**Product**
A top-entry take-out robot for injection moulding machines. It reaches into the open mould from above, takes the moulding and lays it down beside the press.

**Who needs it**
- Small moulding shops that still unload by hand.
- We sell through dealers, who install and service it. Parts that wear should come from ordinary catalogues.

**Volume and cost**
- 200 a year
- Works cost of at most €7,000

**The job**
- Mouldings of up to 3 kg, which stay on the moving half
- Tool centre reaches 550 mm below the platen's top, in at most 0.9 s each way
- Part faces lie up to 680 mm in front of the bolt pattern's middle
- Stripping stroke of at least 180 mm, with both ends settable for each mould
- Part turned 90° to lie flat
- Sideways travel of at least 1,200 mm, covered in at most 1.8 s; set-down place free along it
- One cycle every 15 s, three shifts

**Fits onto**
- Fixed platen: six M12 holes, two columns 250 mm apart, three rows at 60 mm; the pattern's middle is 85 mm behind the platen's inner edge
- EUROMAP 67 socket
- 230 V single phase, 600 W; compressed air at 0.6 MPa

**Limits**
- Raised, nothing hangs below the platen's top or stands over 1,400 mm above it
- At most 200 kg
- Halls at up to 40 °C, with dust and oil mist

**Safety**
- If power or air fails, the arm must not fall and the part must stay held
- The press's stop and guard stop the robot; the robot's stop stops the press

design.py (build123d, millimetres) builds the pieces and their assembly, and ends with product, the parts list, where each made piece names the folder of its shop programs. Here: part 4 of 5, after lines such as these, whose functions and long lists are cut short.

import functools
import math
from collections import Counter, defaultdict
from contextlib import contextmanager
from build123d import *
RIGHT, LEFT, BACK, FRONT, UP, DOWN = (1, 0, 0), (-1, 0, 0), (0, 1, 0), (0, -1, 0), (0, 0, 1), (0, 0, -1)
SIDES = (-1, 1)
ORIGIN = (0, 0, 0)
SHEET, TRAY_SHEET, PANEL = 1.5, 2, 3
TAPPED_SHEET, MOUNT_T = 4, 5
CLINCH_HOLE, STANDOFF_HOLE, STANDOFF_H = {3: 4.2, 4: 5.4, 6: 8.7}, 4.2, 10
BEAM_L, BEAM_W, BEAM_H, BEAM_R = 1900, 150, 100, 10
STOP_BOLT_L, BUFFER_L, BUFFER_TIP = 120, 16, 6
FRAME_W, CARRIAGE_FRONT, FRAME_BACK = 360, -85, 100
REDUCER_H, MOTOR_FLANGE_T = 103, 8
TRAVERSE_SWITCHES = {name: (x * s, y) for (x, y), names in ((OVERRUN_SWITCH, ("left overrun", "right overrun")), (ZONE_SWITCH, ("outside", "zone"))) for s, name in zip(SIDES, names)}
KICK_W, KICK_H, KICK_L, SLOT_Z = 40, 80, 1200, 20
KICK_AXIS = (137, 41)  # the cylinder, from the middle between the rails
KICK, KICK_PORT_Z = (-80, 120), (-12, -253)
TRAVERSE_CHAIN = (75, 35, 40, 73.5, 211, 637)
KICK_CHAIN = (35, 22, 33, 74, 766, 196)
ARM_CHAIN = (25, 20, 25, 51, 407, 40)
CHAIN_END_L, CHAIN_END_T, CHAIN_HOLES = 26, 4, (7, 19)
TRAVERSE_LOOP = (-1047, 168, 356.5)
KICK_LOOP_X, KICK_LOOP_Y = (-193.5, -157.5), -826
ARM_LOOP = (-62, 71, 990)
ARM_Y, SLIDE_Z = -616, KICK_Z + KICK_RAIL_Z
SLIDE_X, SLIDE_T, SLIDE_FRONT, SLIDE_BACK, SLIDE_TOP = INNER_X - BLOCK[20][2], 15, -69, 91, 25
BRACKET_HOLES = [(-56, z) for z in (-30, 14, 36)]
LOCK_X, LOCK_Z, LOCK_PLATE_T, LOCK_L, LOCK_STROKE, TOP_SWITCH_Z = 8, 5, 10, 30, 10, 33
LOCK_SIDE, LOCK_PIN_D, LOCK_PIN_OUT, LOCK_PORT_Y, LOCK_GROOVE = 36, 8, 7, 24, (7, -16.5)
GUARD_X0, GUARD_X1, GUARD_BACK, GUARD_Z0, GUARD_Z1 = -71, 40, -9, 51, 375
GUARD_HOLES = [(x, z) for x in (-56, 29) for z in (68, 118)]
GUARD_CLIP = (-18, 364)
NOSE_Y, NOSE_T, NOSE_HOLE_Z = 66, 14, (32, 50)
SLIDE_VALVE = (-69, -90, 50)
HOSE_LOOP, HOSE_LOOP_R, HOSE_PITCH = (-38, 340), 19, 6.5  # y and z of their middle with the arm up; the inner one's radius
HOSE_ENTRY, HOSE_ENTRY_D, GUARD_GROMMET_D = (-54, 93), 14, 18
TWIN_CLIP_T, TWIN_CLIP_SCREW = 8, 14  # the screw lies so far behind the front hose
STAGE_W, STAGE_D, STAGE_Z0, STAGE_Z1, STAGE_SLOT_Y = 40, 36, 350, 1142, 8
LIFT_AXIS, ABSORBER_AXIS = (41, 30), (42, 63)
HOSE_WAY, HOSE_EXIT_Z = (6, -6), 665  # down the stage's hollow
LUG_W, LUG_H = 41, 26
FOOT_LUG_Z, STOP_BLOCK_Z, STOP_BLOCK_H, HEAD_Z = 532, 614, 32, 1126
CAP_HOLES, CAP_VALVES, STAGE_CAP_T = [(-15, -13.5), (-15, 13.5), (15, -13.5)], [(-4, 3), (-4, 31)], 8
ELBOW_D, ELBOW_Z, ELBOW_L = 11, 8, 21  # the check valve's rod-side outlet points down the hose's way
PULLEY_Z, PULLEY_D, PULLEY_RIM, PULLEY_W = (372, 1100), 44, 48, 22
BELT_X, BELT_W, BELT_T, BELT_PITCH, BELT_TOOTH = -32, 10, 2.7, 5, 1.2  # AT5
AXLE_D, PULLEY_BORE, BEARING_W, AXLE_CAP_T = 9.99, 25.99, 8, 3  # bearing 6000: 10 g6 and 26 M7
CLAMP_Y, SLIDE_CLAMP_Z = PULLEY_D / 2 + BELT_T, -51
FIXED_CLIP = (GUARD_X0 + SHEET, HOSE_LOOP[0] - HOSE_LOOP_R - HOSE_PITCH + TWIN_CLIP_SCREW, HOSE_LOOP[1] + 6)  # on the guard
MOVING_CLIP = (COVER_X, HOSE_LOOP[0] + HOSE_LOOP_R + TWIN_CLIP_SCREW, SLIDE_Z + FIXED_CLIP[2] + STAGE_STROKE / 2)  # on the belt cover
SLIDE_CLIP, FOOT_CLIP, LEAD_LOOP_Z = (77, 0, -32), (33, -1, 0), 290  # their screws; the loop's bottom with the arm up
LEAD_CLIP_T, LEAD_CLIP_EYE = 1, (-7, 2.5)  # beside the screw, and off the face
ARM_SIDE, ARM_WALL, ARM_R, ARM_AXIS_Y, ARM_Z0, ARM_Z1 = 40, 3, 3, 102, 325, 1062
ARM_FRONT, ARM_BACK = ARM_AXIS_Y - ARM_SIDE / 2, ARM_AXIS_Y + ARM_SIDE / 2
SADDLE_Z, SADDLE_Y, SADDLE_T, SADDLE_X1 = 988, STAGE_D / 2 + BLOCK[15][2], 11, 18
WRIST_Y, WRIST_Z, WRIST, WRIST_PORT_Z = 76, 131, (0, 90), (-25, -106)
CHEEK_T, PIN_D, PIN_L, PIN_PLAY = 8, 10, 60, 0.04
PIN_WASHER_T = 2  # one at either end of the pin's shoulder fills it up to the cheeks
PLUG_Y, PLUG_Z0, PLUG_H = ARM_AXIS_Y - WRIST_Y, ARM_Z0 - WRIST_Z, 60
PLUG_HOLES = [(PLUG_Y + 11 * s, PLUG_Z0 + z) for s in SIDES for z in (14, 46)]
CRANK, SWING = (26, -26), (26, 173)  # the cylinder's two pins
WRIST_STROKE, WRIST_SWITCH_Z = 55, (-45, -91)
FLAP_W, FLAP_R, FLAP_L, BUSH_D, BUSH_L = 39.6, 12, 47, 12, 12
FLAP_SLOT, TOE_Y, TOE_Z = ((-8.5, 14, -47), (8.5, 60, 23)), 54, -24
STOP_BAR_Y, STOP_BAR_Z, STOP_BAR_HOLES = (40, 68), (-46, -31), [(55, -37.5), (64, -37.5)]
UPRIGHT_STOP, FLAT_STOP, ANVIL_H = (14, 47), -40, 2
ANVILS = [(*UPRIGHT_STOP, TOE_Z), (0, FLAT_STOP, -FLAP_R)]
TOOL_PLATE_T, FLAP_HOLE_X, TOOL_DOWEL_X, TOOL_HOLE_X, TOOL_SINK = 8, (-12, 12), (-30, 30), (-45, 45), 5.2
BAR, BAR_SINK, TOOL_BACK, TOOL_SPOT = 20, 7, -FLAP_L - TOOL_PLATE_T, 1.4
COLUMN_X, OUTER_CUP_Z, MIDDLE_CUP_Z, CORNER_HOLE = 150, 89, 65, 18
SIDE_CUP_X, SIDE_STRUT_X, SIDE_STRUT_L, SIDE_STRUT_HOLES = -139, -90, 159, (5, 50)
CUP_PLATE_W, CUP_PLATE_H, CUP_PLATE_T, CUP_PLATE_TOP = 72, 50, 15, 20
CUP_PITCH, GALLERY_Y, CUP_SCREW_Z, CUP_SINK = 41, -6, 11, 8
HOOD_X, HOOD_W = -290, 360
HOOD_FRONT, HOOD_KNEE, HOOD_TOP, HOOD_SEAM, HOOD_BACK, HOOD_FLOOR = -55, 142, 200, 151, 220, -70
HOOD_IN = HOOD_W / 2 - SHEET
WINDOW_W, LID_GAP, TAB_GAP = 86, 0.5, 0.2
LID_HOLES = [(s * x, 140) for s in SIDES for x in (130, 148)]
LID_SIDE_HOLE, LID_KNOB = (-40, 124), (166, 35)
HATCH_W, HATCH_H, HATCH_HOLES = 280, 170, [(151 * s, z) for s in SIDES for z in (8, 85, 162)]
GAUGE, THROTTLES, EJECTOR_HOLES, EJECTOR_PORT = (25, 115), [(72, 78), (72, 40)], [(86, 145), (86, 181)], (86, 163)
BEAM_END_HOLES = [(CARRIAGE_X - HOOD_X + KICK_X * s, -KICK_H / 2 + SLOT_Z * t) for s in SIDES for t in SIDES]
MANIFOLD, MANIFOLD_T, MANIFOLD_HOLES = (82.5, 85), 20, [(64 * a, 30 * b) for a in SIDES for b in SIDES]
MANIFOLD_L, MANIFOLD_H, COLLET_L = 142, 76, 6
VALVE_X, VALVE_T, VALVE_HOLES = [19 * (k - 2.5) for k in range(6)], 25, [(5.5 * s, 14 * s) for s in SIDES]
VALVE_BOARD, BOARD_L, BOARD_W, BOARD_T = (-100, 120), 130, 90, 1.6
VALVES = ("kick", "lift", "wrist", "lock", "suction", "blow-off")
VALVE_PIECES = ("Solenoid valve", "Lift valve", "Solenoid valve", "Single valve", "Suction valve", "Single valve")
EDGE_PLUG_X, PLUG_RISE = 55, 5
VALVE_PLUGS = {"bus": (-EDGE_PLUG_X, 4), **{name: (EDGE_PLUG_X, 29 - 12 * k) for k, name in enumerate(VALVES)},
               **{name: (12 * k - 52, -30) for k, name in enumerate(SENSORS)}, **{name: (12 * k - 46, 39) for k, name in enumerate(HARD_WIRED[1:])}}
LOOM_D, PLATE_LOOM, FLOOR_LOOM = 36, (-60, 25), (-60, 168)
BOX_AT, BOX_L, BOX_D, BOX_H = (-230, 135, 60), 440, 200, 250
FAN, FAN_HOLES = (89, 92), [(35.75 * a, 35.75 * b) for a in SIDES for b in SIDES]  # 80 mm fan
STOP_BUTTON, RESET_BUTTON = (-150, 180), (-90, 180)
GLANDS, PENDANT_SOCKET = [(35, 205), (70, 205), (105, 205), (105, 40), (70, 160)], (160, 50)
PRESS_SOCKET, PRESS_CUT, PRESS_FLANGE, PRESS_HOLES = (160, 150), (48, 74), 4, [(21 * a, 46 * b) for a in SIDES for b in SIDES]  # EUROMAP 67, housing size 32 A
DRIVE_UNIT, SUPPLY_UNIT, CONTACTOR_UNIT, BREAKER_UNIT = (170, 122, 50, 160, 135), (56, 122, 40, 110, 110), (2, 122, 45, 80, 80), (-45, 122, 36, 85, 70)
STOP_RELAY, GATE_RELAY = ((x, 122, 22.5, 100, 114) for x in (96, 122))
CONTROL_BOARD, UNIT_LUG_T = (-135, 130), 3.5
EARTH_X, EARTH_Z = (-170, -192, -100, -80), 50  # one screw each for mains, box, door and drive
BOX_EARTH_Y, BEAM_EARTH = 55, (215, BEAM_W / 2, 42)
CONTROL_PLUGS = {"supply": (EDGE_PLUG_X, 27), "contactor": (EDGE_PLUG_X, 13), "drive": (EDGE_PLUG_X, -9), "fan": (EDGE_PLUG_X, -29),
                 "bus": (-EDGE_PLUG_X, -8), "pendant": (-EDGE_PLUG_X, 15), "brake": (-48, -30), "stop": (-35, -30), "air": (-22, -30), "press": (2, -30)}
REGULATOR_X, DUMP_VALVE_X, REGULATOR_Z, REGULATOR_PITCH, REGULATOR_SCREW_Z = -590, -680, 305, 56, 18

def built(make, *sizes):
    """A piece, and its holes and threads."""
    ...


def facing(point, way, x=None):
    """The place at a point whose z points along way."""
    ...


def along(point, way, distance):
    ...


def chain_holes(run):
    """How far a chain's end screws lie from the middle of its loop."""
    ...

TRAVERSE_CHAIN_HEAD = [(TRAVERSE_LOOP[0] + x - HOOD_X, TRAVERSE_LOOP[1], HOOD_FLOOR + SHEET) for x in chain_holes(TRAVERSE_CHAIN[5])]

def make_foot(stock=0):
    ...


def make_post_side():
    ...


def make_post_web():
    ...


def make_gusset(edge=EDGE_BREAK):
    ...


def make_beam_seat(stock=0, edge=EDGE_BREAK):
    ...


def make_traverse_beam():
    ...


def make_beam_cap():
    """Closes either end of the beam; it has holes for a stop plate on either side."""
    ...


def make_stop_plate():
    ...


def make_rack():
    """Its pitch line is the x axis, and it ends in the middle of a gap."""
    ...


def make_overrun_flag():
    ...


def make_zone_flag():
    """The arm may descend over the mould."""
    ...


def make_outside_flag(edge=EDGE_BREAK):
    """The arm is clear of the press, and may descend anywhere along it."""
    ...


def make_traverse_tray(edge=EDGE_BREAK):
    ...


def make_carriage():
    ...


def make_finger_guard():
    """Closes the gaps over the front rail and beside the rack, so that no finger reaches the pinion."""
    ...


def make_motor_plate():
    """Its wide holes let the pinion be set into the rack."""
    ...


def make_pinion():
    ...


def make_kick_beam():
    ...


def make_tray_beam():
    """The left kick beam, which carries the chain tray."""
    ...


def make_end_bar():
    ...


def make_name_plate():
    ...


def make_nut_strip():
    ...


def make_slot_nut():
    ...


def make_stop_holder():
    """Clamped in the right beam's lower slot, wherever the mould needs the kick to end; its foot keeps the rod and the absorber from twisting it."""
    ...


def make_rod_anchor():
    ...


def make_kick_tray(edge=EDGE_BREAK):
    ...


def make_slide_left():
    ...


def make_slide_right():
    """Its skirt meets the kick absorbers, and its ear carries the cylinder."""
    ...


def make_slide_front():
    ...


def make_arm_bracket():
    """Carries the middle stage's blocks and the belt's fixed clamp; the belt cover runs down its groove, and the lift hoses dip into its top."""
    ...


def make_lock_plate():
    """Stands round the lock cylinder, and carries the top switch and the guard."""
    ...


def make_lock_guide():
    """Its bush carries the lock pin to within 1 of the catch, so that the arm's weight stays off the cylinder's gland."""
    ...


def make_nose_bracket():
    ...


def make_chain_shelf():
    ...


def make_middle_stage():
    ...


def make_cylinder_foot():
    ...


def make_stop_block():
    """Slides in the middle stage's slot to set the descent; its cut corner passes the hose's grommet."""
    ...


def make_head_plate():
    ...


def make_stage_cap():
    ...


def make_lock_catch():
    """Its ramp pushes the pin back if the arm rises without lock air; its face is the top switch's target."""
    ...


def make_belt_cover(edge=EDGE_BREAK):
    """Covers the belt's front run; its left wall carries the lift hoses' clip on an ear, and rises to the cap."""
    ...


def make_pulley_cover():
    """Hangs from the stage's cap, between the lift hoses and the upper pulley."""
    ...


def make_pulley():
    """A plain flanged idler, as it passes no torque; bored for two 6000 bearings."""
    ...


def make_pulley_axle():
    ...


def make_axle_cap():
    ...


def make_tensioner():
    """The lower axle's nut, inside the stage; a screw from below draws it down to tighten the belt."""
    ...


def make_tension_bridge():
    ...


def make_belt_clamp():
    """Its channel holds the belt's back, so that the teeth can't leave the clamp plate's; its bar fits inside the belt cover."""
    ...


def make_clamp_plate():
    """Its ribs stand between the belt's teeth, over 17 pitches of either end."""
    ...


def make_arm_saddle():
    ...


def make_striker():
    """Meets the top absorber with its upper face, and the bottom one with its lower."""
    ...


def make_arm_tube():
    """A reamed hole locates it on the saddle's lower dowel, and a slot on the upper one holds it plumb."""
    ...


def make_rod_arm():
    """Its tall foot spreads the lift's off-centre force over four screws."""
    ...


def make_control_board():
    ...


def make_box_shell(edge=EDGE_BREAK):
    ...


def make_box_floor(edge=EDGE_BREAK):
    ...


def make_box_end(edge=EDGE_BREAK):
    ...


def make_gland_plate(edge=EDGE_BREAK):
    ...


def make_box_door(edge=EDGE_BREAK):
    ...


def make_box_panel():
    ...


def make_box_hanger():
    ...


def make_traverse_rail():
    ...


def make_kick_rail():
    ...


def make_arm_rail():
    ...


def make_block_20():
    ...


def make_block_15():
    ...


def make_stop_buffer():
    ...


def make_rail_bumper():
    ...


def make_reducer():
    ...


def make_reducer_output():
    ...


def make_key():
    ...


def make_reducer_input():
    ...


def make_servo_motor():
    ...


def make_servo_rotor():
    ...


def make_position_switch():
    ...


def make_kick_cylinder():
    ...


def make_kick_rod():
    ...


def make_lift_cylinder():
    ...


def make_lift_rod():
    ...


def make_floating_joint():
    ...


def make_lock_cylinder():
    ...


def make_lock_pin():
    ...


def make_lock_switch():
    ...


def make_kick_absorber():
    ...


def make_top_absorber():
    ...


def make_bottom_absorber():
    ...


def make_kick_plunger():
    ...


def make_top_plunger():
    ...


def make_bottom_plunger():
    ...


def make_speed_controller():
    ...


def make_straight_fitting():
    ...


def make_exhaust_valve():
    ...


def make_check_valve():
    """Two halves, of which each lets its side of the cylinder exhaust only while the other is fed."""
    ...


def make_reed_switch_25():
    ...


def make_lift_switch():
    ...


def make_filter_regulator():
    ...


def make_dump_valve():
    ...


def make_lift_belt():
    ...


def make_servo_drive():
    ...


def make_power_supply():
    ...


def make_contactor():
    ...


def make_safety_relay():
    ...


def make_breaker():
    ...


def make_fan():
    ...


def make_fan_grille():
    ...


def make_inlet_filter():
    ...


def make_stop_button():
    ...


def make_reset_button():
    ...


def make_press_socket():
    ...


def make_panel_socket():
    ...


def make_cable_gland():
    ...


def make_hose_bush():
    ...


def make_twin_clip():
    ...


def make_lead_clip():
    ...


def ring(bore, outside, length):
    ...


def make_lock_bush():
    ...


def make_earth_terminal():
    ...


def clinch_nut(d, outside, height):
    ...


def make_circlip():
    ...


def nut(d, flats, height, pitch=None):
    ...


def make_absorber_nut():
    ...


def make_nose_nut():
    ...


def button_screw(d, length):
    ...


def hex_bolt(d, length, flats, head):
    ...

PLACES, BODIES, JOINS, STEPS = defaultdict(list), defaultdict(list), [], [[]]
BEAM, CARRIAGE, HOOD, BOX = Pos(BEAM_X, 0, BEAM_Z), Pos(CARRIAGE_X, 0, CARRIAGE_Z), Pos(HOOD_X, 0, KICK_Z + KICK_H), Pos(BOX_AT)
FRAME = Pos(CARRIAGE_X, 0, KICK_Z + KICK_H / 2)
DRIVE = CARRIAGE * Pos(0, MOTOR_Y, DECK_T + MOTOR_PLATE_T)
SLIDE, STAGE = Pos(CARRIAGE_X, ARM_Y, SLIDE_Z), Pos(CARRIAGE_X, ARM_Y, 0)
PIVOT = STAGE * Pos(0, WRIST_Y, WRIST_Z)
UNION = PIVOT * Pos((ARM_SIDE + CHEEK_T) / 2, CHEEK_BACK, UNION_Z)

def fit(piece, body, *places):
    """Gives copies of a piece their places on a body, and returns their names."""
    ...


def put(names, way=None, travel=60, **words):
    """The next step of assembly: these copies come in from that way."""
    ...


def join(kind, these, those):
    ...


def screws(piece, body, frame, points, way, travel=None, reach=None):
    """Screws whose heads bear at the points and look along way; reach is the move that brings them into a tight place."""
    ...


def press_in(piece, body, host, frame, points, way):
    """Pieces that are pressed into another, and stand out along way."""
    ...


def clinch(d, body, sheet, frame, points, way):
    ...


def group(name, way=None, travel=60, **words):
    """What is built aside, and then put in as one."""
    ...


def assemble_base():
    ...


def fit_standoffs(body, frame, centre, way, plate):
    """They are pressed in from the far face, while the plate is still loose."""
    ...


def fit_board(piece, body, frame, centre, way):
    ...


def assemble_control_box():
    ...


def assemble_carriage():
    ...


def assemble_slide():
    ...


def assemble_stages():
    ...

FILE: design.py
def assemble_wrist():
    half, outside = ARM_SIDE / 2, ARM_SIDE / 2 + CHEEK_T
    swing, pins = PIVOT * Pos(0, *SWING), [(0, 0), SWING]
    put(fit("Tube plug", "arm", PIVOT * Pos(0, PLUG_Y, PLUG_Z0)), DOWN, 80)
    for s in SIDES:
        put(fit("Wrist cheek", "arm", PIVOT * Pos((half + CHEEK_T / 2) * s, 0, 0)), (s, 0, 0))
        screws("Cap screw M5x20", "arm", PIVOT, [(outside * s, y, z) for y, z in PLUG_HOLES], (s, 0, 0))
    with group("wrist linkage", FRONT, 100):
        flap = put(fit("Wrist flap", "tool", PIVOT))
        press_in("Anvil", "tool", flap, PIVOT, ANVILS, DOWN)
        for s in SIDES:
            join("press", put(fit("Wrist bush", "tool", PIVOT * facing((FLAP_W / 2 * s, 0, 0), (-s, 0, 0))), (s, 0, 0)), flap)
        tube = put(fit("Wrist cylinder", "wrist cylinder", swing) + fit("Wrist rod", "wrist rod", PIVOT * Pos(0, *CRANK)), BACK)[:1]
        join("press", put(fit("Crank pin", "tool", PIVOT * facing((-18, *CRANK), RIGHT)), RIGHT), flap)
        put(fit("Wrist throttle", "wrist cylinder", *[swing * facing((0, 18, z), BACK, UP) for z in WRIST_PORT_Z]), BACK)
        join("clamp", put(fit("Reed switch 32", "wrist cylinder", *[swing * Pos(0, 0, z) * Rot(0, 0, 130) for z in WRIST_SWITCH_Z]), in_place="opened"), tube)
    put(fit("Washer M10", "arm", *[PIVOT * facing((outside, y, z), RIGHT) for y, z in pins]), RIGHT)
    put(fit("Wrist pin", "arm", *[PIVOT * facing((outside + PIN_WASHER_T, y, z), RIGHT) for y, z in pins]), RIGHT, 90)
    put(fit("Washer M10", "arm", *[PIVOT * facing((-outside, y, z), LEFT) for y, z in pins]), LEFT)
    put(fit("Nut M8", "arm", *[PIVOT * facing((-outside - PIN_WASHER_T, y, z), LEFT) for y, z in pins]), LEFT)
    with group("wrist stops", BACK):
        put(fit("Stop bar", "arm", PIVOT))
        screws("Set screw M6x25", "arm", PIVOT, [(*UPRIGHT_STOP, TOE_Z - ANVIL_H - 25)], DOWN)
        put(fit("Nut M6", "arm", PIVOT * facing((*UPRIGHT_STOP, STOP_BAR_Z[0]), DOWN, BACK)), DOWN)
        with group("flat stop", BACK, 70):
            put(fit("Stop bolt M6x60", "arm", PIVOT * facing((0, FLAP_R + ANVIL_H + 60, FLAT_STOP), BACK)))
            put(fit("Nut M6", "arm", PIVOT * facing((0, STOP_BAR_Y[1], FLAT_STOP), BACK)), FRONT, 70)
    for s in SIDES:
        screws("Cap screw M4x16", "arm", PIVOT, [(outside * s, y, z) for y, z in STOP_BAR_HOLES], (s, 0, 0))
    put(fit("Hose union", "arm", UNION), BACK)
    screws("Cap screw M3x8", "arm", UNION, [(0, 3, 0)], BACK)


CUP_PLATES = [(SIDE_CUP_X, -CUP_SCREW_Z)] + [(x, z * s) for x, z in ((0, MIDDLE_CUP_Z), (COLUMN_X, OUTER_CUP_Z)) for s in SIDES]
CUP_PLATE_Y, DISTRIBUTOR_X = TOOL_BACK - 2 * BAR, COLUMN_X


def hose_side(x, z):
    """The side of a cup plate from which its hose comes."""
    return -1 if x > 0 or x == 0 and z < 0 else 1


def assemble_tool():
    front, middle, corner = TOOL_BACK - BAR, TOOL_BACK - 1.5 * BAR, COLUMN_X - BAR / 2
    bolts = [SIDE_STRUT_X + x for x in SIDE_STRUT_HOLES] + [0, COLUMN_X / 2, COLUMN_X]
    with group("tool plate", FRONT):
        press_in("Dowel 4x24", "tool", put(fit("Tool plate", "tool", PIVOT * Pos(0, TOOL_BACK, 0))), PIVOT, [(x, -FLAP_L, 0) for x in TOOL_DOWEL_X], FRONT)
    screws("Cap screw M5x16", "tool", PIVOT, [(x, TOOL_BACK + TOOL_SINK, 0) for x in FLAP_HOLE_X], FRONT)
    with group("tool", FRONT):
        put(fit("Tool beam", "tool", PIVOT * Pos(0, TOOL_BACK - BAR / 2, 0) * Rot(0, 90, 0)))
        put(fit("T-nut", "tool", *[PIVOT * facing((x, front, 0), FRONT, RIGHT) for x in bolts], *[PIVOT * facing((x, TOOL_BACK, 0), BACK, RIGHT) for x in (*TOOL_HOLE_X, DISTRIBUTOR_X)]), RIGHT, 330)
        put(fit("Outer upright", "tool", PIVOT * Pos(COLUMN_X, middle, 0)) + fit("Middle upright", "tool", PIVOT * Pos(0, middle, 0))
            + fit("Side strut", "tool", PIVOT * Pos(SIDE_STRUT_X, middle, 0) * Rot(0, 90, 0)), FRONT)
        with group("strut", FRONT):
            put(fit("Tool strut", "tool", PIVOT * Pos(COLUMN_X / 2, middle, 0) * Rot(0, 90, 0)))
            put(fit("T-nut", "tool", PIVOT * facing((corner - CORNER_HOLE, middle, -BAR / 2), DOWN, RIGHT)), RIGHT)
        screws("Cap screw M5x18", "tool", PIVOT, [(x, CUP_PLATE_Y + BAR_SINK, 0) for x in bolts], FRONT)
        bracket = PIVOT * Pos(corner, middle, -BAR / 2)
        put(fit("T-nut", "tool", bracket * facing((0, 0, -CORNER_HOLE), LEFT, UP)), DOWN, 100)
        put(fit("Corner bracket", "tool", bracket * Rot(0, 0, 180)), FRONT)
        screws("Button screw M5x8", "tool", bracket, [(-CORNER_HOLE, 0, -3)], DOWN)
        screws("Button screw M5x8", "tool", bracket, [(-3, 0, -CORNER_HOLE)], LEFT)
        bracket = PIVOT * Pos(-BAR / 2, middle, BAR / 2)  # squares the middle upright
        put(fit("T-nut", "tool", bracket * facing((-CORNER_HOLE, 0, 0), UP, RIGHT)), LEFT, 160)
        put(fit("T-nut", "tool", bracket * facing((0, 0, CORNER_HOLE), LEFT, UP)), UP, 100)
        put(fit("Corner bracket", "tool", bracket * Rot(0, 180, 0)), FRONT)
        screws("Button screw M5x8", "tool", bracket, [(-CORNER_HOLE, 0, 3)], UP)
        screws("Button screw M5x8", "tool", bracket, [(-3, 0, CORNER_HOLE)], LEFT)
        put(fit("T-nut", "tool", PIVOT * facing((SIDE_CUP_X, CUP_PLATE_Y, 0), FRONT, RIGHT)), LEFT)
        for s in SIDES:
            put(fit("T-nut", "tool", *[PIVOT * facing((x, CUP_PLATE_Y, z + CUP_SCREW_Z), FRONT, UP) for x, z in CUP_PLATES[1:] if z * s > 0]), (0, 0, s))
        for k, (x, z) in enumerate(CUP_PLATES):
            plate, s = PIVOT * Pos(x, CUP_PLATE_Y, z), hose_side(x, z)
            with group(f"cup pair {k + 1}", FRONT):
                put(fit("Cup plate", "tool", plate))
                put(fit("Push fitting", "tool", plate * facing((CUP_PLATE_W / 2 * s, GALLERY_Y, 0), (s, 0, 0))), (s, 0, 0))
                screws("Set screw M5x5", "tool", plate, [(-CUP_PLATE_W / 2 * s, GALLERY_Y, 0)], (-s, 0, 0))  # sealed plug
                cups = [plate * facing((CUP_PITCH / 2 * t, -CUP_PLATE_T, 0), FRONT) for t in SIDES]
                for stem, cup in zip(put(fit("Cup stem", "tool", *cups), FRONT), put(fit("Suction cup", "tool", *cups), FRONT)):
                    join("press", [cup], [stem])
        screws("Cap screw M5x12", "tool", PIVOT, [(x, CUP_PLATE_Y - CUP_PLATE_T + CUP_SINK, z + CUP_SCREW_Z) for x, z in CUP_PLATES], FRONT)
        put(fit("Vacuum distributor", "tool", PIVOT * Pos(DISTRIBUTOR_X, TOOL_BACK, 0)), BACK)
        screws("Cap screw M5x25", "tool", PIVOT, [(DISTRIBUTOR_X, TOOL_BACK + BAR, 0)], BACK)
    screws("Cap screw M5x12", "tool", PIVOT, [(x, -FLAP_L - TOOL_SPOT, 0) for x in TOOL_HOLE_X], BACK)


TRAVERSE_CHAIN_AT = Pos(TRAVERSE_LOOP)
KICK_CHAIN_AT = [FRAME * Pos(x, KICK_LOOP_Y, KICK_H / 2 + TRAY_SHEET + KICK_CHAIN[3]) * Rot(0, 0, 90) for x in KICK_LOOP_X]
ARM_CHAIN_AT = STAGE * facing(ARM_LOOP, BACK, DOWN)


def fit_chain(piece, sizes, place, bodies):
    put(fit(piece, bodies[0], place), in_place="threaded")
    for body, run, s in zip(bodies, sizes[4:], SIDES):
        heads = [place * facing((x, 0, (sizes[3] - CHAIN_END_T) * s), (0, 0, -s)) for x in chain_holes(run)]
        put(fit("Cap screw M3x8", body, *heads), [round(v) for v in heads[0].z_axis.direction], 30)


def assemble_hood():
    side, manifold, board = HOOD_W / 2, HOOD * Pos(MANIFOLD[0], FRAME_BACK, MANIFOLD[1]), (VALVE_BOARD[0], FRAME_BACK + TAPPED_SHEET, VALVE_BOARD[1])
    with group("valve box", BACK, 180):
        back = put(fit("Hood back", "carriage", HOOD))
        clinch(3, "carriage", back, HOOD, TRAVERSE_CHAIN_HEAD, UP)
        clinch(4, "carriage", back, HOOD, [(x, HOOD_BACK - SHEET, z) for x, z in HATCH_HOLES], FRONT)
        join("weld", back, put(fit("Lid ledge", "carriage", HOOD * Pos(0, HOOD_SEAM, HOOD_TOP - SHEET)), FRONT))  # spot welds
        join("weld", back, put(fit("Cable duct", "carriage", HOOD * Pos(0, TRAVERSE_LOOP[1], HOOD_FLOOR)), DOWN))  # TIG, stitched
        with group("valve plate", FRONT):
            plate = put(fit("Valve plate", "carriage", HOOD * Pos(0, FRAME_BACK, 0)))
            fit_standoffs("carriage", HOOD, board, FRONT, plate)
        for piece, s in (("Hood left", -1), ("Hood right", 1)):
            join("weld", back + plate, put(fit(piece, "carriage", HOOD * Pos((side - SHEET / 2) * s, 0, 0)), (s, 0, 0)))
        put(fit("Floor grommet", "carriage", HOOD * Pos(*FLOOR_LOOM, HOOD_FLOOR)), DOWN, 10)
        put(fit("Plate grommet", "carriage", HOOD * facing((PLATE_LOOM[0], FRAME_BACK, PLATE_LOOM[1]), BACK)), FRONT)
        fit_board("Valve board", "carriage", HOOD, board, FRONT)
        put(fit("Vacuum ejector", "carriage", HOOD * Pos(side, *EJECTOR_PORT)) + fit("Vacuum gauge", "carriage", HOOD * facing((side, *GAUGE), RIGHT))
            + fit("Throttle valve", "carriage", *[HOOD * facing((side, y, z), RIGHT) for y, z in THROTTLES]), RIGHT)
        screws("Button screw M4x8", "carriage", HOOD, [(HOOD_IN, y, z) for y, z in EJECTOR_HOLES], LEFT)
        put(fit("Nut M10x1", "carriage", *[HOOD * facing((HOOD_IN, y, z), LEFT) for y, z in (GAUGE, *THROTTLES)]), LEFT, 20)
        put(fit("Manifold", "carriage", manifold), FRONT)
        screws("Cap screw M4x25", "carriage", manifold, [(x, -MANIFOLD_T, z) for x, z in MANIFOLD_HOLES], FRONT)
        for x, piece in zip(VALVE_X, VALVE_PIECES):
            put(fit(piece, "carriage", manifold * Pos(x, -MANIFOLD_T, 0)), FRONT)
        screws("Cap screw M3x30", "carriage", manifold, [(x + u, -MANIFOLD_T - VALVE_T, z) for x in VALVE_X for u, z in VALVE_HOLES], FRONT)
    screws("Cap screw M6x16", "carriage", HOOD, [(x, FRAME_BACK + TAPPED_SHEET, z) for x, z in BEAM_END_HOLES], BACK, 150)
    fit_chain("Traverse chain", TRAVERSE_CHAIN, TRAVERSE_CHAIN_AT, ("base", "carriage"))
    for place in KICK_CHAIN_AT:
        fit_chain("Kick chain", KICK_CHAIN, place, ("carriage", "slide"))
    put(fit("Back cover", "carriage", HOOD * Pos(0, HOOD_BACK, 0)), BACK)
    screws("Button screw M4x6", "carriage", HOOD, [(x, HOOD_BACK + SHEET, z) for x, z in HATCH_HOLES], BACK)
    with group("lid", UP, 190):
        lid = put(fit("Hood lid", "carriage", HOOD))
        for s in SIDES:
            join("press", put(fit("Clinch nut M4", "carriage", HOOD * facing(((HOOD_IN - TAB_GAP - SHEET) * s, *LID_SIDE_HOLE), (-s, 0, 0))), (-s, 0, 0), 10), lid)
        join("press", put(fit("Clinch nut M4", "carriage", HOOD * facing((*LID_KNOB, HOOD_TOP - SHEET), DOWN)), DOWN, 10), lid)
        put(fit("Lid knob", "carriage", HOOD * Pos(*LID_KNOB, HOOD_TOP)), UP)
    screws("Button screw M4x6", "carriage", HOOD, [(x, y, HOOD_TOP) for x, y in LID_HOLES], UP)
    for s in SIDES:
        screws("Button screw M4x6", "carriage", HOOD, [(side * s, *LID_SIDE_HOLE)], (s, 0, 0))


def assemble():
    assemble_base()
    assemble_control_box()
    assemble_carriage()
    assemble_slide()
    with group("arm", path=[[0, 8, 0], [0, 0, 600]]):
        assemble_stages()
        assemble_wrist()
        fit_chain("Arm chain", ARM_CHAIN, ARM_CHAIN_AT, ("slide", "arm"))
    screws("Cap screw M6x30", "slide", SLIDE, [(x, SLIDE_FRONT - SLIDE_T, z) for x, z in BRACKET_HOLES], FRONT, 55, (0, 0, 400))
    with group("guard", FRONT, 80):
        put(fit("Arm guard", "slide", SLIDE))
        put(fit("Guard grommet", "slide", SLIDE * facing((GUARD_X0, *HOSE_ENTRY), RIGHT)), LEFT, 10)
        put(fit("Hose clip", "slide", SLIDE * facing((GUARD_X1 - SHEET, *GUARD_CLIP), LEFT, BACK)), LEFT, 20)
        screws("Button screw M4x8", "slide", SLIDE, [(GUARD_X1, *GUARD_CLIP)], RIGHT)
        put(fit("Twin clip", "slide", SLIDE * Pos(along(FIXED_CLIP, RIGHT, TWIN_CLIP_T / 2))), UP)
        screws("Cap screw M3x8", "slide", SLIDE, [along(FIXED_CLIP, LEFT, SHEET)], LEFT)
    screws("Cap screw M4x10", "slide", SLIDE, [(x, SLIDE_FRONT - SHEET, z) for x, z in GUARD_HOLES], FRONT)
    put(fit("Exhaust valve", "slide", SLIDE * Pos(SLIDE_VALVE) * Rot(0, 0, 90)), UP)
    assemble_tool()
    assemble_hood()


# ---------------------------------------------------------------- cables and hoses

# Supply rails
#   230 V 2.6 A: mains gland > breaker (6 A) > power supply, > the servo drive's control supply, and > contactor > its main supply; earth to the panel,
#     and from there by wires of their own to drive (and motor), door, box and beam. So drive and encoder go on counting through a stop.
#   24 V 3.2 A: power supply > control board (3 A fuse) > fan, safety relays, pendant, and by the bus cable to the valve board's processor and sensors.
#   SAFE, 24 V 1.2 A: control board > stop relay > gate relay > control board > contactor coil, brake, dump valve and all valve coils.
#   Air 0.6 MPa: filter regulator > dump valve > traverse chain > manifold.
# Loads and inputs
#   Servo motor (2.8 A, 8.4 A peak) and its brake (0.3 A, relay K4): motor cable, 4 x 1 + 2 x 0.5 mm2. Encoder: encoder cable to the drive.
#   Ten valve coils (60 mA each): the valve board's transistors. Dump valve (0.1 A) and its pressure switch: air cable to the control board.
#   Zone, arm up, arm down, lock open, two kick, two wrist and the vacuum sensor: the valve board's nine inputs, each by its own lead.
#     The arm descends only with the lock open, in a zone, and above 0.45 MPa.
#     The wrist turns only outside the press, once the arm has left its top; else it is held upright.
#   Bus cable, 9 x 0.34 mm2: 24 V, 0 V, SAFE, the RS-485 pair, and four sensors that pass no processor: the two overrun switches go to
#     the drive's limit inputs; arm up and outside work the force-guided relays K5 and K6.
# Stop circuit
#   Stop relay: two channels through the stop buttons of box, pendant and press; it latches until the reset button is pressed and let go.
#   Gate relay: two channels through the press's guard. Both watch the contactor's mirror contact.
#   Either cuts SAFE and, by a second path, the drive's safe torque off. The brake closes, the dump valve vents the supply, and the valves of
#     all three air axes spring to their centres: kick and wrist are shut in, and the check valve on the stage shuts in the lift, as it also
#     does if a hose before it bursts. The ejector's check valve keeps the part on the cups.
#   For setting and service, buttons on the speed controllers vent kick and wrist, and those on the check valve the lift, once the arm is locked or down.
# Press socket, EUROMAP 67
#   In: stop and guard, two channels each; mould open, mould closed, ejector forward, ejector back, automatic.
#   Out: two more contacts of each stop button; mould area free (K5 or K6, read back every cycle); and from the program, enable mould
#     closing (K1) and ejector forward (K2). The mould closes only with both "area free" and K1. The other enables are bridged in the socket.
# The pendant is left out

def on(body, frame, *corners, shift=ORIGIN):
    """Corners of a cable's way on a body; a fourth number is how far before the corner its bend begins."""
    return [(body, (frame * Pos(Vector(corner[:3]) + Vector(shift))).position, corner[3:]) for corner in corners]


def lead(d, corners, finish="black rubber"):
    """A cable or hose that runs straight between its corners, and rounds them at four diameters."""
    spans = [b[1] - a[1] for a, b in zip(corners, corners[1:])]
    room = [span.length * (0.95 if k in (0, len(spans) - 1) else 0.49) for k, span in enumerate(spans)]
    points = [(*corners[0][:2], spans[0])]
    for k, (body, at, wish) in enumerate(corners[1:-1]):
        back = min(*(wish or [4 * d]), *room[k:k + 2])
        points += [(body, at + span.normalized() * back * s, span) for s, span in zip(SIDES, spans[k:k + 2])]
    points.append((*corners[-1][:2], spans[-1]))
    return {"d": d, "finish": finish, "through": [[body, [round(v, 2) for v in at], [round(v, 3) for v in way.normalized()]] for body, at, way in points]}


def through_chain(sizes, place, bodies, lane, layer=0, lead_out=(24, 24)):
    _, height, _, radius, fixed, moving = sizes
    r = radius - height / 2 - 1 - layer
    return on(bodies[0], place, (fixed + lead_out[0], lane, -r), (-r, lane, -r, r)) + on(bodies[1], place, (-r, lane, r, r), (moving + lead_out[1], lane, r))


def control_plug(name, rise):
    """From a plug of the control board straight out to that depth in the box."""
    x, z = CONTROL_BOARD[0] + CONTROL_PLUGS[name][0], CONTROL_BOARD[1] - CONTROL_PLUGS[name][1]
    return on("base", BOX, (x, SHEET + STANDOFF_H + BOARD_T + PLUG_RISE, z), (x, rise, z))


def valve_plug(name, rise=58):
    x, z = VALVE_BOARD[0] + VALVE_PLUGS[name][0], VALVE_BOARD[1] + VALVE_PLUGS[name][1]
    return on("carriage", HOOD, (x, FRAME_BACK + TAPPED_SHEET - STANDOFF_H - BOARD_T - PLUG_RISE, z), (x, rise, z))


def valve_port(name, side, drop):
    """From a valve's outlet under the manifold straight down to that height."""
    x, y = MANIFOLD[0] + VALVE_X[VALVES.index(name)] + 4.5 * side, FRAME_BACK - MANIFOLD_T / 2
    return on("carriage", HOOD, (x, y, MANIFOLD[1] - MANIFOLD_H / 2 - COLLET_L), (x, y, drop))


def box_wiring():
    def inside(*corners):
        return on("base", BOX, *corners)

    def terminal(unit, pole, y, end, level):
        return inside((unit[0] + 9 * pole, y, unit[1] + unit[3] / 2 * end), (unit[0] + 9 * pole, y, level))

    def to_front(name, unit, rise):
        z = CONTROL_BOARD[1] - CONTROL_PLUGS[name][1]
        return control_plug(name, rise) + inside((unit[0], rise, z), (unit[0], SHEET + MOUNT_T + unit[4], z))

    def to_relay(unit, rise, z):
        return inside((unit[0], rise, z), (unit[0], SHEET + MOUNT_T + unit[4], z))

    split, socket_x, (press_y, press_z), (pendant_y, pendant_z) = (-195, *GLANDS[3]), 12 - BOX_L / 2, PRESS_SOCKET, PENDANT_SOCKET
    button, reset = ((x, BOX_D + SHEET - 38, z) for x, z in (STOP_BUTTON, RESET_BUTTON))
    yield lead(8, inside((-340, *GLANDS[3]), split))
    lug, eye = UNIT_LUG_T / 2, EARTH_Z - 5
    mains, box, door, drive = (inside((x, SHEET + MOUNT_T + lug, eye), (x, SHEET + MOUNT_T + lug, 12)) for x in EARTH_X)
    inner, outer = (inside((x + 20 * s, BOX_EARTH_Y, 12), (x, BOX_EARTH_Y, 20), (x, BOX_EARTH_Y, eye)) for x, s in ((SHEET + lug - BOX_L / 2, 1), (-lug - BOX_L / 2, -1)))
    for way in (mains + inside((EARTH_X[0], 105, 34), split), box + inner, drive + terminal(DRIVE_UNIT, 0, 20, -1, 12)[::-1],
                door + inside((-60, 90, 10), (-140, 150, 10), (EARTH_X[2], BOX_D - 6, 28), (EARTH_X[2], BOX_D - lug, eye)),
                on("base", BEAM * Pos(BEAM_EARTH), (0, lug, -5), (0, lug, -25), (20, 70, -70)) + outer):
        yield lead(3, way, "green plastic")
    for pole, colour in zip(SIDES, ("brown plastic", "blue plastic")):
        yield lead(3, inside(split, (-130, 105 + 3 * pole, 40)) + terminal(BREAKER_UNIT, pole, 35, -1, 40)[::-1], colour)
        for source, load, y, end, level in ((BREAKER_UNIT, CONTACTOR_UNIT, 45, 1, 182), (BREAKER_UNIT, SUPPLY_UNIT, 24, 1, 195),
                                            (BREAKER_UNIT, DRIVE_UNIT, 58, 1, 216), (CONTACTOR_UNIT, DRIVE_UNIT, 40, -1, 22)):
            yield lead(3, terminal(source, pole, y + 4 * pole, end, level) + terminal(load, pole, y + 4 * pole, end, level)[::-1], colour)
    for name, unit, rise in (("supply", SUPPLY_UNIT, 138), ("contactor", CONTACTOR_UNIT, 108), ("drive", DRIVE_UNIT, 162)):
        yield lead(5, to_front(name, unit, rise))
    yield lead(3, control_plug("fan", FAN[1]) + inside((-80, FAN[1], BOX_H - 14), (FAN[0] - 40, FAN[1], BOX_H - 14)))
    yield lead(3, control_plug("brake", 52) + inside((-150, 48, 214)) + terminal(DRIVE_UNIT, 1, 48, 1, 216)[::-1])
    yield lead(4, control_plug("stop", 146) + to_relay(GATE_RELAY, 146, 142))
    yield lead(4, inside(along(button, RIGHT, 5), (button[0] + 5, 138, button[2])) + to_relay(STOP_RELAY, 138, 142))
    yield lead(3, inside(reset, (reset[0], 148, reset[2])) + to_relay(STOP_RELAY, 148, 130))
    yield lead(4, inside(along(button, LEFT, 5), (button[0] - 5, 138, button[2]), (-188, press_y - 12, press_z + 28), (socket_x, press_y - 12, press_z + 28)))
    for unit, y, z in ((STOP_RELAY, press_y + 10, 118), (GATE_RELAY, press_y + 16, 124)):  # the press's stop and guard
        yield lead(4, inside((socket_x, y, z)) + to_relay(unit, y, z))
    yield lead(4, inside((socket_x, pendant_y + 5, pendant_z), (-150, pendant_y + 5, pendant_z)) + to_relay(STOP_RELAY, pendant_y + 5, 104))
    yield lead(4, inside((socket_x, pendant_y, pendant_z + 5), (-180, pendant_y, pendant_z + 5), (-180, press_y, press_z - 30), (socket_x, press_y, press_z - 30)))
    for source, load, y, end, level in ((STOP_RELAY, GATE_RELAY, 80, 1, 192), (GATE_RELAY, DRIVE_UNIT, 80, -1, 24), (CONTACTOR_UNIT, STOP_RELAY, 62, -1, 46)):
        yield lead(4, terminal(source, 0, y, end, level) + terminal(load, 0, y, end, level)[::-1])
    yield lead(7, control_plug("press", press_y - 12) + inside((socket_x, press_y - 12, press_z + 10)))
    yield lead(5, control_plug("pendant", 70) + inside((-175, pendant_y - 5, pendant_z), (socket_x, pendant_y - 5, pendant_z)))

def traverse_loom():
    def gland(k):
        return on("base", BOX, (-170, *GLANDS[k]), (-300, *GLANDS[k], 50))

    def to_hood(lane, a, b):
        """Through the chain, the duct and both grommets."""
        x, y, z = FLOOR_LOOM[0] + 5.5 * a, FLOOR_LOOM[1] + 5.5 * b, PLATE_LOOM[1] + 5.5 * b
        return through_chain(TRAVERSE_CHAIN, TRAVERSE_CHAIN_AT, ("base", "carriage"), lane, 0, (50, -20)) + on("carriage", HOOD, (x, y, HOOD_FLOOR - 24), (x, y, z), (x, 62, z))

    motor, (x, z, _, height, depth) = DRIVE * Pos(0, 44, REDUCER_H), DRIVE_UNIT
    yield lead(7.5, on("base", BOX, (x, 35, z + height / 2), (x, 35, 234), (-90, 35, 234)) + gland(0) + to_hood(-6, 1, -1) + on("carriage", motor, (0, 38, 38), (0, 0, 38)))
    yield lead(6, on("base", BOX, (x, SHEET + MOUNT_T + depth, 156), (x, 178, 156), (100, 178, 205), (-100, 70, 205)) + gland(1) + to_hood(6, 1, 1) + on("carriage", motor, (0, 36, 102), (0, 0, 102)))
    yield lead(7, control_plug("bus", 60) + on("base", BOX, (-135, 105, 170)) + gland(2) + to_hood(18, -1, 1) + on("carriage", HOOD, (-164, 44, 44)) + valve_plug("bus", 48)[::-1])
    dump = Pos(DUMP_VALVE_X, BEAM_W / 2 + 30, REGULATOR_Z)
    yield lead(5, control_plug("air", GLANDS[4][0]) + gland(4)[1:] + on("base", dump, (50, 70, -60), (0, 70, -45), (0, 70, 0), (0, 36, 0)))
    yield lead(8, on("base", dump, (REGULATOR_X - DUMP_VALVE_X - 32, 0, 0), (32, 0, 0)))
    yield lead(8, on("base", dump, (-32, 0, 0), (-55, 0, 0)) + to_hood(-18, -1, -1)
               + on("carriage", HOOD, (-24, 44, 46), (-18, 90, MANIFOLD[1]), (MANIFOLD[0] - MANIFOLD_L / 2 - COLLET_L, 90, MANIFOLD[1])))


def hood_wiring():
    ejector = (HOOD_W / 2, *EJECTOR_PORT)
    for k, (name, x) in enumerate(zip(VALVES, VALVE_X)):
        coil, level = (MANIFOLD[0] + x, 67, MANIFOLD[1] + 62), 166 + 4 * k
        yield lead(3, valve_plug(name, 70 - 4 * k) + on("carriage", HOOD, (-30, 70 - 4 * k, level), (*coil[:2], level), coil))
    for k, (name, (x, y)) in enumerate(TRAVERSE_SWITCHES.items()):
        rise, drop = 40 + 4 * k, 10 * k - 130
        yield lead(3, valve_plug(name, rise) + on("carriage", CARRIAGE, (drop, rise, 62), (x, y, 62), (x, y, 24)))
    yield lead(3, valve_plug("vacuum", 46) + on("carriage", HOOD, (-54, 46, 170), (130, 46, 170), (155, 86, 170), along(ejector, UP, 7)))
    for name, (y, z), s, (x, ahead, level) in zip(VALVES[-2:], THROTTLES, SIDES, ((146, 26, 14), (150, 0, 6))):
        yield lead(4, valve_port(name, 0, level) + on("carriage", HOOD, (x, y - ahead, level), (x, y, z), (HOOD_W / 2 - 14, y, z)))
        yield lead(4, on("carriage", HOOD, (170, y + 5, z), (170 + 3 * s, 93, z), (158, 86 + 5 * s, 130), (158, 86 + 5 * s, EJECTOR_PORT[1]), along(ejector, BACK, 5 * s)))


def to_slide(chain, lane, layer):
    """From under the hood through a kick chain: the outer one takes the sensor leads, the inner one the hoses."""
    sag = on("carriage", HOOD, (-40, 50, -12), (-50, -30, -26, 40), (-105, -8, -8, 40), shift=(lane / 2, layer * 2, lane)) if chain else []
    return sag + through_chain(KICK_CHAIN, KICK_CHAIN_AT[chain], ("carriage", "slide"), lane, layer, (38, 40 + lane))


def slide_loop(k, reach=7):
    """The bundle that swings round the slide's front to the kick cylinder."""
    loop = [(-104, 16, 100), (-98, -90, 80), (-50, -185, 70), (30, -236, 70), (100, -226, 70), (100, -172, 70), (78, -120, 70), (96, -43, 70)]
    return on("slide", SLIDE, *[(*corner, 60) for corner in loop[:reach]], shift=[(0, 0, 0), (2, 2, 6), (-5, 0, 3), (5, 3, 1), (0, 0, -5), (6, 0, -5), (-4, -3, -5)][k])


def kick_loom():
    x, z = KICK_AXIS
    nose, tail = (NOSE_Y - NOSE_T / 2 + port_z for port_z in KICK_PORT_Z)
    coil = [(132, 6, 74, 60), (168, 12, 55, 60), (194, -36, 45, 60), (184, -99, 50, 60), (x, -145, z + 24.5, 60), (x, tail + 20, z + 24.5)]
    yield lead(6, valve_port("kick", -1, -4) + to_slide(1, -11.5, 2.5) + slide_loop(0, 8) + on("slide", SLIDE, *coil))
    yield lead(6, valve_port("kick", 1, -8) + to_slide(1, -4.5, 2.5) + slide_loop(1, 8) + on("slide", SLIDE, (x, -8, z + 24.5, 60), (x, nose - 20, z + 24.5)))
    for name, lane, layer, way in (("kick front", -13, -4, slide_loop(2, 8) + on("slide", SLIDE, (x - 17, -12, z), (x - 16, 12, z - 3))),
                                   ("kick back", -13, -0.5, slide_loop(3, 6) + on("slide", SLIDE, (100, -125, 56), (x - 17, -130, z), (x - 16, -160, z - 3))),
                                   ("arm up", -13, 3, slide_loop(4, 3) + on("slide", SLIDE, (LOCK_X, -150, TOP_SWITCH_Z + 6, 40), (LOCK_X, -77, TOP_SWITCH_Z)))):
        yield lead(3, valve_plug(name) + to_slide(0, lane, layer) + way)
    u, v, w = along(SLIDE_VALVE, UP, 24)
    yield lead(4, valve_port("lock", 0, 0) + to_slide(1, -12, -3.5) + slide_loop(5, 1) + on("slide", SLIDE, (-112, v, w), (u - 21, v, w)))
    port_y, switch = SLIDE_FRONT + LOCK_PORT_Y, (LOCK_X + LOCK_GROOVE[0], SLIDE_FRONT + 11)
    yield lead(4, on("slide", SLIDE, (u + 21, v, w), (-22, v + 3, w), (-22, v + 3, -56), (LOCK_X, port_y, -56), (LOCK_X, port_y, LOCK_Z - LOCK_SIDE / 2 - 6)))
    yield lead(3, valve_plug("lock open") + to_slide(0, -6, 3) + on("slide", SLIDE, (-82, 16, 110), (-82, switch[1], 40), (-82, switch[1], -88), (*switch, -88), (*switch, LOCK_Z - LOCK_SIDE / 2)))


def lift_loom():
    """The hoses pass through the arm bracket, climb the guard, and hang between two clips in a loop that sinks half as far as the stage."""
    top, port_z = STAGE_Z1 + STAGE_CAP_T + 24, FOOT_LUG_Z + LUG_H / 2 - KICK_PORT_Z[0]
    valves = [STAGE * Pos(x, y, top) * Rot(0, 0, -45) for x, y in CAP_VALVES]
    (entry_y, entry_z), (loop_y, loop_z), fixed, moving, crest = HOSE_ENTRY, HOSE_LOOP, FIXED_CLIP[0] + TWIN_CLIP_T / 2, MOVING_CLIP[0] - TWIN_CLIP_T / 2, GUARD_Z1 - 4
    for s, valve, r in zip(SIDES, valves, (HOSE_LOOP_R, HOSE_LOOP_R + HOSE_PITCH)):
        z, front, rear = entry_z - 3.2 * s, loop_y - r, loop_y + r
        under_cap = [(-47.3, -36, 1092), (-38, -34, 1125), (-38, -34, top + 2, 40)] if s < 0 else [(-47.3, -29, 1096), (-47.3, -29, top + 2, 40)]
        yield lead(6, valve_port("lift", s, -14 - 2 * s) + to_slide(1, 8 + 3.5 * s, 2.5)
                   + on("slide", SLIDE, (-94, 24, z + 55), (-94, entry_y - 1, z), (-22, entry_y - 1, z, 20), (-22, front, crest, 20), (fixed, front, crest, 20), (fixed, front, loop_z - r, r))
                   + on("stage", STAGE, (moving, rear, SLIDE_Z + loop_z - r, r), (moving, rear, MOVING_CLIP[2] + 20, 12), (-47.3, rear + 6, MOVING_CLIP[2] + 44), *under_cap) + on("stage", valve, (0, -21, 0)))
    yield lead(6, on("stage", valves[1], (9, 0, 0)) + on("stage", STAGE, (*LIFT_AXIS, top - 4), (*LIFT_AXIS, HEAD_Z + 18)))
    yield lead(6, on("stage", STAGE, (*HOSE_WAY, STAGE_Z1 + STAGE_CAP_T + ELBOW_Z), (*HOSE_WAY, 760), (-9, HOSE_WAY[1], HOSE_EXIT_Z),
                     (84, HOSE_WAY[1], HOSE_EXIT_Z), (86, 3.5, port_z), (LIFT_AXIS[0] + 20, 3.5, port_z)))
    beside, off = LEAD_CLIP_EYE
    falls, rises = (SLIDE_CLIP[0] + beside, SLIDE_FRONT + off), (FOOT_CLIP[0] + beside, FOOT_CLIP[1] - off)
    r = math.dist(falls, rises) / 2
    yield lead(3, valve_plug("arm down") + to_slide(0, -9.5, 3) + slide_loop(6) + on("slide", SLIDE, (*falls, 66), (*falls, LEAD_LOOP_Z - SLIDE_Z, r))
               + on("stage", STAGE, (*rises, LEAD_LOOP_Z, r), (*rises, 587), (LIFT_AXIS[0], 8, 587)))


def wrist_loom():
    def down_the_arm(lane, layer, x):
        back = ARM_BACK + 3
        return (through_chain(ARM_CHAIN, ARM_CHAIN_AT, ("slide", "arm"), lane, layer, (30, 30))
                + on("arm", STAGE, (-30, back + 4, 830 + 2 * x), (x, back, 770 + 2 * x), (x, back, ARM_Z0 - 10)))

    def dip(layer):
        return on("slide", SLIDE, (-115, 32 + layer, 75 + layer))

    for s, z in zip(SIDES, WRIST_PORT_Z):
        inlet = (0, SWING[0] + 27.5, SWING[1] + z + 20)
        bypass = [(12, 56, 150), (12, 55, 124), along(inlet, UP, 14)] if s > 0 else []
        yield lead(4, valve_port("wrist", s, -22 - 2 * s) + to_slide(1, 5 * s, -3.5) + dip(s * 2.5) + down_the_arm(5.5 + 2.2 * s, 1.5, 4 + 2 * s) + on("wrist cylinder", PIVOT, *bypass, inlet))
    for name, s, z in zip(("wrist flat", "wrist upright"), SIDES, (SWING[1] + z + 9 for z in WRIST_SWITCH_Z)):
        yield lead(3, valve_plug(name) + to_slide(0, -9.5, 1.75 * s - 2.25) + dip(-8 + 2 * s) + down_the_arm(-7.5, 2 * s, 1.5 * s - 3)
                   + on("wrist cylinder", PIVOT, (-13, 51 + 2 * s, 166), (-13, 49 + 2 * s, z + 16), (-13, SWING[0] + 16, z)))
    yield lead(6, on("carriage", HOOD, (HOOD_W / 2, EJECTOR_PORT[0], EJECTOR_PORT[1] - 6), (147, 82, 154), (147, 40, GAUGE[1]), (130, 45, -24)) + to_slide(1, 11.5, -4) + dip(8) + down_the_arm(-2, 1.5, 11)
               + on("arm", PIVOT, (13, 80, 135)) + on("arm", UNION, (0, 7, 65), (0, 7, 32)))
    yield lead(4, on("carriage", HOOD, (HOOD_W / 2, *EJECTOR_PORT), (152, *EJECTOR_PORT), (152, GAUGE[0], 150), (152, *GAUGE), (HOOD_W / 2 - 12, *GAUGE)))
    yield lead(8, on("arm", UNION, (17.5, 7, 14), (42, 7, 14)) + on("arm", PIVOT, (100, 56, 50, 60)) + on("tool", PIVOT, (142, 22, 14, 60), (172, -8, -74, 60), (DISTRIBUTOR_X, -45, -74, 60), (DISTRIBUTOR_X, -45, -30)), "#2f6fd0 plastic")
    for k, (x, z) in enumerate(CUP_PLATES):
        s, y, lane, level = hose_side(x, z), CUP_PLATE_Y + GALLERY_Y, TOOL_BACK + 4 + 6 * (k // 2), -16 - 6 * (k % 2)
        way = [(DISTRIBUTOR_X - 12, lane, level), (118, lane, level), (x + 66 * s, lane - 22, level), *([(x + 66 * s, y - 4, level)] if z > 0 else []), (x + 66 * s, y, z), (x + 48 * s, y, z)]
        if x < COLUMN_X:
            way.insert(2, (96, lane - 22, level))
        yield lead(4, on("tool", PIVOT, *way), "#1c4466 plastic")


def cables():
    r = (PULLEY_D + BELT_T) / 2
    belt_cords = (on("arm", STAGE, (BELT_X, r, SADDLE_Z)) + on("stage", STAGE, (BELT_X, r, PULLEY_Z[1] + r, r), (BELT_X, -r, PULLEY_Z[1] + r, r)) + on("slide", SLIDE, (BELT_X, -r, SLIDE_CLAMP_Z)))
    return [lead(1, belt_cords, "steel"), *box_wiring(), *traverse_loom(), *hood_wiring(), *kick_loom(), *lift_loom(), *wrist_loom()]


# ---------------------------------------------------------------- the list of pieces

def made(material, finish, names, **words):
    return {name: {"folder": name.lower().replace(" ", "_"), "material": material, "finish": finish, **words} for name in names.split(", ")}


def threads(make):
    found = [{"male": f["kind"] == "stud", "d": f["d"], "pitch": f["pitch"], "from": f["at"], "to": along(f["at"], f["way"], f["depth"])} for f in built(make)[1] if "pitch" in f]
    return {"threads": found} if found else {}


def bought(make, name, material, finish, grams, **words):
    return {"bought": name, "material": material, "finish": finish, "grams": grams, **threads(make), **words}


def standard_screws():
    norms = {"Cap screw": "ISO4762", "Button screw": "ISO7380", "Flat screw": "ISO10642", "Set screw": "ISO4026", "Stop bolt": "ISO4017", "Dowel": "ISO2338"}
    return {piece: {"bought": f"{norms[kind]} {size}"} for piece in PLACES for kind, _, size in [piece.rpartition(" ")] if kind in norms}


def copies(piece, shape):
    return [place * shape for place in PLACES[piece]]


def slide(name, on, moves, at, axis, span, **words):
    return {"name": name, "type": "slide", "on": on, "moves": moves, "at": at, "axis": axis, "range": span, **words}


def hinge(name, on, moves, at, axis, **words):
    return {"name": name, "type": "hinge", "on": on, "moves": moves, "at": at, "axis": axis, **words}


if __name__ == "__main__":
    assemble()
    assembly = Compound(children=[
        *copies("Foot", make_foot()),  # Foot
        *copies("Post side", make_post_side()),  # Post side
        *copies("Post web", make_post_web()),  # Post web
        *copies("Beam seat", make_beam_seat()),  # Beam seat
        *copies("Gusset", make_gusset()),  # Gusset
        *copies("Traverse beam", make_traverse_beam()),  # Traverse beam
        *copies("Beam cap", make_beam_cap()),  # Beam cap
        *copies("Traverse rail", make_traverse_rail()),  # Traverse rail
        *copies("Block 20", make_block_20()),  # Block 20
        *copies("Rack", make_rack()),  # Rack
        *copies("Button screw M5x30", button_screw(5, 30)),  # Button screw M5x30
        *copies("Stop plate", make_stop_plate()),  # Stop plate
        *copies("Stop bolt M12x120", hex_bolt(12, STOP_BOLT_L, 18, 7.5)),  # Stop bolt M12x120
        *copies("Nut M12", nut(12, 18, 10.8)),  # Nut M12
        *copies("Stop buffer", make_stop_buffer()),  # Stop buffer
        *copies("Overrun flag", make_overrun_flag()),  # Overrun flag
        *copies("Zone flag", make_zone_flag()),  # Zone flag
        *copies("Outside flag", make_outside_flag()),  # Outside flag
        *copies("Traverse tray", make_traverse_tray()),  # Traverse tray
        *copies("Clinch nut M3", clinch_nut(3, 6.3, 1.5)),  # Clinch nut M3
        *copies("Filter regulator", make_filter_regulator()),  # Filter regulator
        *copies("Dump valve", make_dump_valve()),  # Dump valve
        *copies("Earth terminal", make_earth_terminal()),  # Earth terminal
        *copies("Box hanger", make_box_hanger()),  # Box hanger
        *copies("Clinch nut M6", clinch_nut(6, 11, 4)),  # Clinch nut M6
        *copies("Box shell", make_box_shell()),  # Box shell
        *copies("Box floor", make_box_floor()),  # Box floor
        *copies("Box end", make_box_end()),  # Box end
        *copies("Gland plate", make_gland_plate()),  # Gland plate
        *copies("Clinch nut M4", clinch_nut(4, 7.9, 2)),  # Clinch nut M4
        *copies("Box panel", make_box_panel()),  # Box panel
        *copies("Standoff", ring(3, STANDOFF_HOLE, STANDOFF_H)),  # Standoff
        *copies("Control board", make_control_board()),  # Control board
        *copies("Servo drive", make_servo_drive()),  # Servo drive
        *copies("Power supply", make_power_supply()),  # Power supply
        *copies("Contactor", make_contactor()),  # Contactor
        *copies("Breaker", make_breaker()),  # Breaker
        *copies("Safety relay", make_safety_relay()),  # Safety relay
        *copies("Nut M4", nut(4, 7, 3.2)),  # Nut M4
        *copies("Fan", make_fan()),  # Fan
        *copies("Fan grille", make_fan_grille()),  # Fan grille
        *copies("Inlet filter", make_inlet_filter()),  # Inlet filter
        *copies("Cable gland", make_cable_gland()),  # Cable gland
        *copies("Nut M16x1.5", nut(16, 24, 8, 1.5)),  # Nut M16x1.5
        *copies("Panel socket", make_panel_socket()),  # Panel socket
        *copies("Press socket", make_press_socket()),  # Press socket
        *copies("Nose nut", make_nose_nut()),  # Nose nut
        *copies("Box door", make_box_door()),  # Box door
        *copies("Stop button", make_stop_button()),  # Stop button
        *copies("Reset button", make_reset_button()),  # Reset button
        *copies("Carriage", make_carriage()),  # Carriage
        *copies("Finger guard", make_finger_guard()),  # Finger guard
        *copies("Tray beam", make_tray_beam()),  # Tray beam
        *copies("Kick beam", make_kick_beam()),  # Kick beam
        *copies("Slot nut", make_slot_nut()),  # Slot nut
        *copies("Nut strip", make_nut_strip()),  # Nut strip
        *copies("Kick rail", make_kick_rail()),  # Kick rail
        *copies("Position switch", make_position_switch()),  # Position switch
        *copies("Nut M8x1", nut(8, 13, 4, 1)),  # Nut M8x1
        *copies("Motor plate", make_motor_plate()),  # Motor plate
        *copies("Reducer", make_reducer()),  # Reducer
        *copies("Reducer output", make_reducer_output()),  # Reducer output
        *copies("Reducer input", make_reducer_input()),  # Reducer input
        *copies("Key", make_key()),  # Key
        *copies("Pinion", make_pinion()),  # Pinion
        *copies("Servo motor", make_servo_motor()),  # Servo motor
        *copies("Servo rotor", make_servo_rotor()),  # Servo rotor
        *copies("Washer M6", ring(6.4, 12, 1.6)),  # Washer M6
        *copies("Slide left", make_slide_left()),  # Slide left
        *copies("Slide right", make_slide_right()),  # Slide right
        *copies("Slide front", make_slide_front()),  # Slide front
        *copies("Lead clip", make_lead_clip()),  # Lead clip
        *copies("Lock plate", make_lock_plate()),  # Lock plate
        *copies("Lock cylinder", make_lock_cylinder()),  # Lock cylinder
        *copies("Lock pin", make_lock_pin()),  # Lock pin
        *copies("Lock switch", make_lock_switch()),  # Lock switch
        *copies("Lock guide", make_lock_guide()),  # Lock guide
        *copies("Lock bush", make_lock_bush()),  # Lock bush
        *copies("Stop holder", make_stop_holder()),  # Stop holder
        *copies("Kick absorber", make_kick_absorber()),  # Kick absorber
        *copies("Kick plunger", make_kick_plunger()),  # Kick plunger
        *copies("Absorber nut", make_absorber_nut()),  # Absorber nut
        *copies("Nose bracket", make_nose_bracket()),  # Nose bracket
        *copies("Kick cylinder", make_kick_cylinder()),  # Kick cylinder
        *copies("Kick rod", make_kick_rod()),  # Kick rod
        *copies("Nut M10x1.25", nut(10, 16, 5, 1.25)),  # Nut M10x1.25
        *copies("Rod anchor", make_rod_anchor()),  # Rod anchor
        *copies("Speed controller", make_speed_controller()),  # Speed controller
        *copies("Reed switch 25", make_reed_switch_25()),  # Reed switch 25
        *copies("End bar", make_end_bar()),  # End bar
        *copies("Name plate", make_name_plate()),  # Name plate
        *copies("Rail bumper", make_rail_bumper()),  # Rail bumper
        *copies("Kick tray", make_kick_tray()),  # Kick tray
        *copies("Chain shelf", make_chain_shelf()),  # Chain shelf
        *copies("Middle stage", make_middle_stage()),  # Middle stage
        *copies("Hose bush", make_hose_bush()),  # Hose bush
        *copies("Arm rail", make_arm_rail()),  # Arm rail
        *copies("Block 15", make_block_15()),  # Block 15
        *copies("Stop block", make_stop_block()),  # Stop block
        *copies("Bottom absorber", make_bottom_absorber()),  # Bottom absorber
        *copies("Bottom plunger", make_bottom_plunger()),  # Bottom plunger
        *copies("Cylinder foot", make_cylinder_foot()),  # Cylinder foot
        *copies("Lift cylinder", make_lift_cylinder()),  # Lift cylinder
        *copies("Lift rod", make_lift_rod()),  # Lift rod
        *copies("Lift switch", make_lift_switch()),  # Lift switch
        *copies("Arm saddle", make_arm_saddle()),  # Arm saddle
        *copies("Striker", make_striker()),  # Striker
        *copies("Head plate", make_head_plate()),  # Head plate
        *copies("Top absorber", make_top_absorber()),  # Top absorber
        *copies("Top plunger", make_top_plunger()),  # Top plunger
        *copies("Straight fitting", make_straight_fitting()),  # Straight fitting
        *copies("Tensioner", make_tensioner()),  # Tensioner
        *copies("Tension bridge", make_tension_bridge()),  # Tension bridge
        *copies("Pulley", make_pulley()),  # Pulley
        *copies("Bearing outer ring", ring(15.2, 26, BEARING_W)),  # Bearing outer ring
        *copies("Bearing inner ring", ring(10, 15.1, BEARING_W)),  # Bearing inner ring
        *copies("Circlip", make_circlip()),  # Circlip
        *copies("Pulley axle", make_pulley_axle()),  # Pulley axle
        *copies("Axle cap", make_axle_cap()),  # Axle cap
        *copies("Lift belt", make_lift_belt()),  # Lift belt
        *copies("Clamp plate", make_clamp_plate()),  # Clamp plate
        *copies("Belt clamp", make_belt_clamp()),  # Belt clamp
        *copies("Arm bracket", make_arm_bracket()),  # Arm bracket
        *copies("Lock catch", make_lock_catch()),  # Lock catch
        *copies("Belt cover", make_belt_cover()),  # Belt cover
        *copies("Pulley cover", make_pulley_cover()),  # Pulley cover
        *copies("Twin clip", make_twin_clip()),  # Twin clip
        *copies("Stage cap", make_stage_cap()),  # Stage cap
        *copies("Exhaust valve", make_exhaust_valve()),  # Exhaust valve
        *copies("Check valve", make_check_valve()),  # Check valve
        *copies("Floating joint", make_floating_joint()),  # Floating joint
        *copies("Rod arm", make_rod_arm()),  # Rod arm
        *copies("Arm tube", make_arm_tube()),  # Arm tube
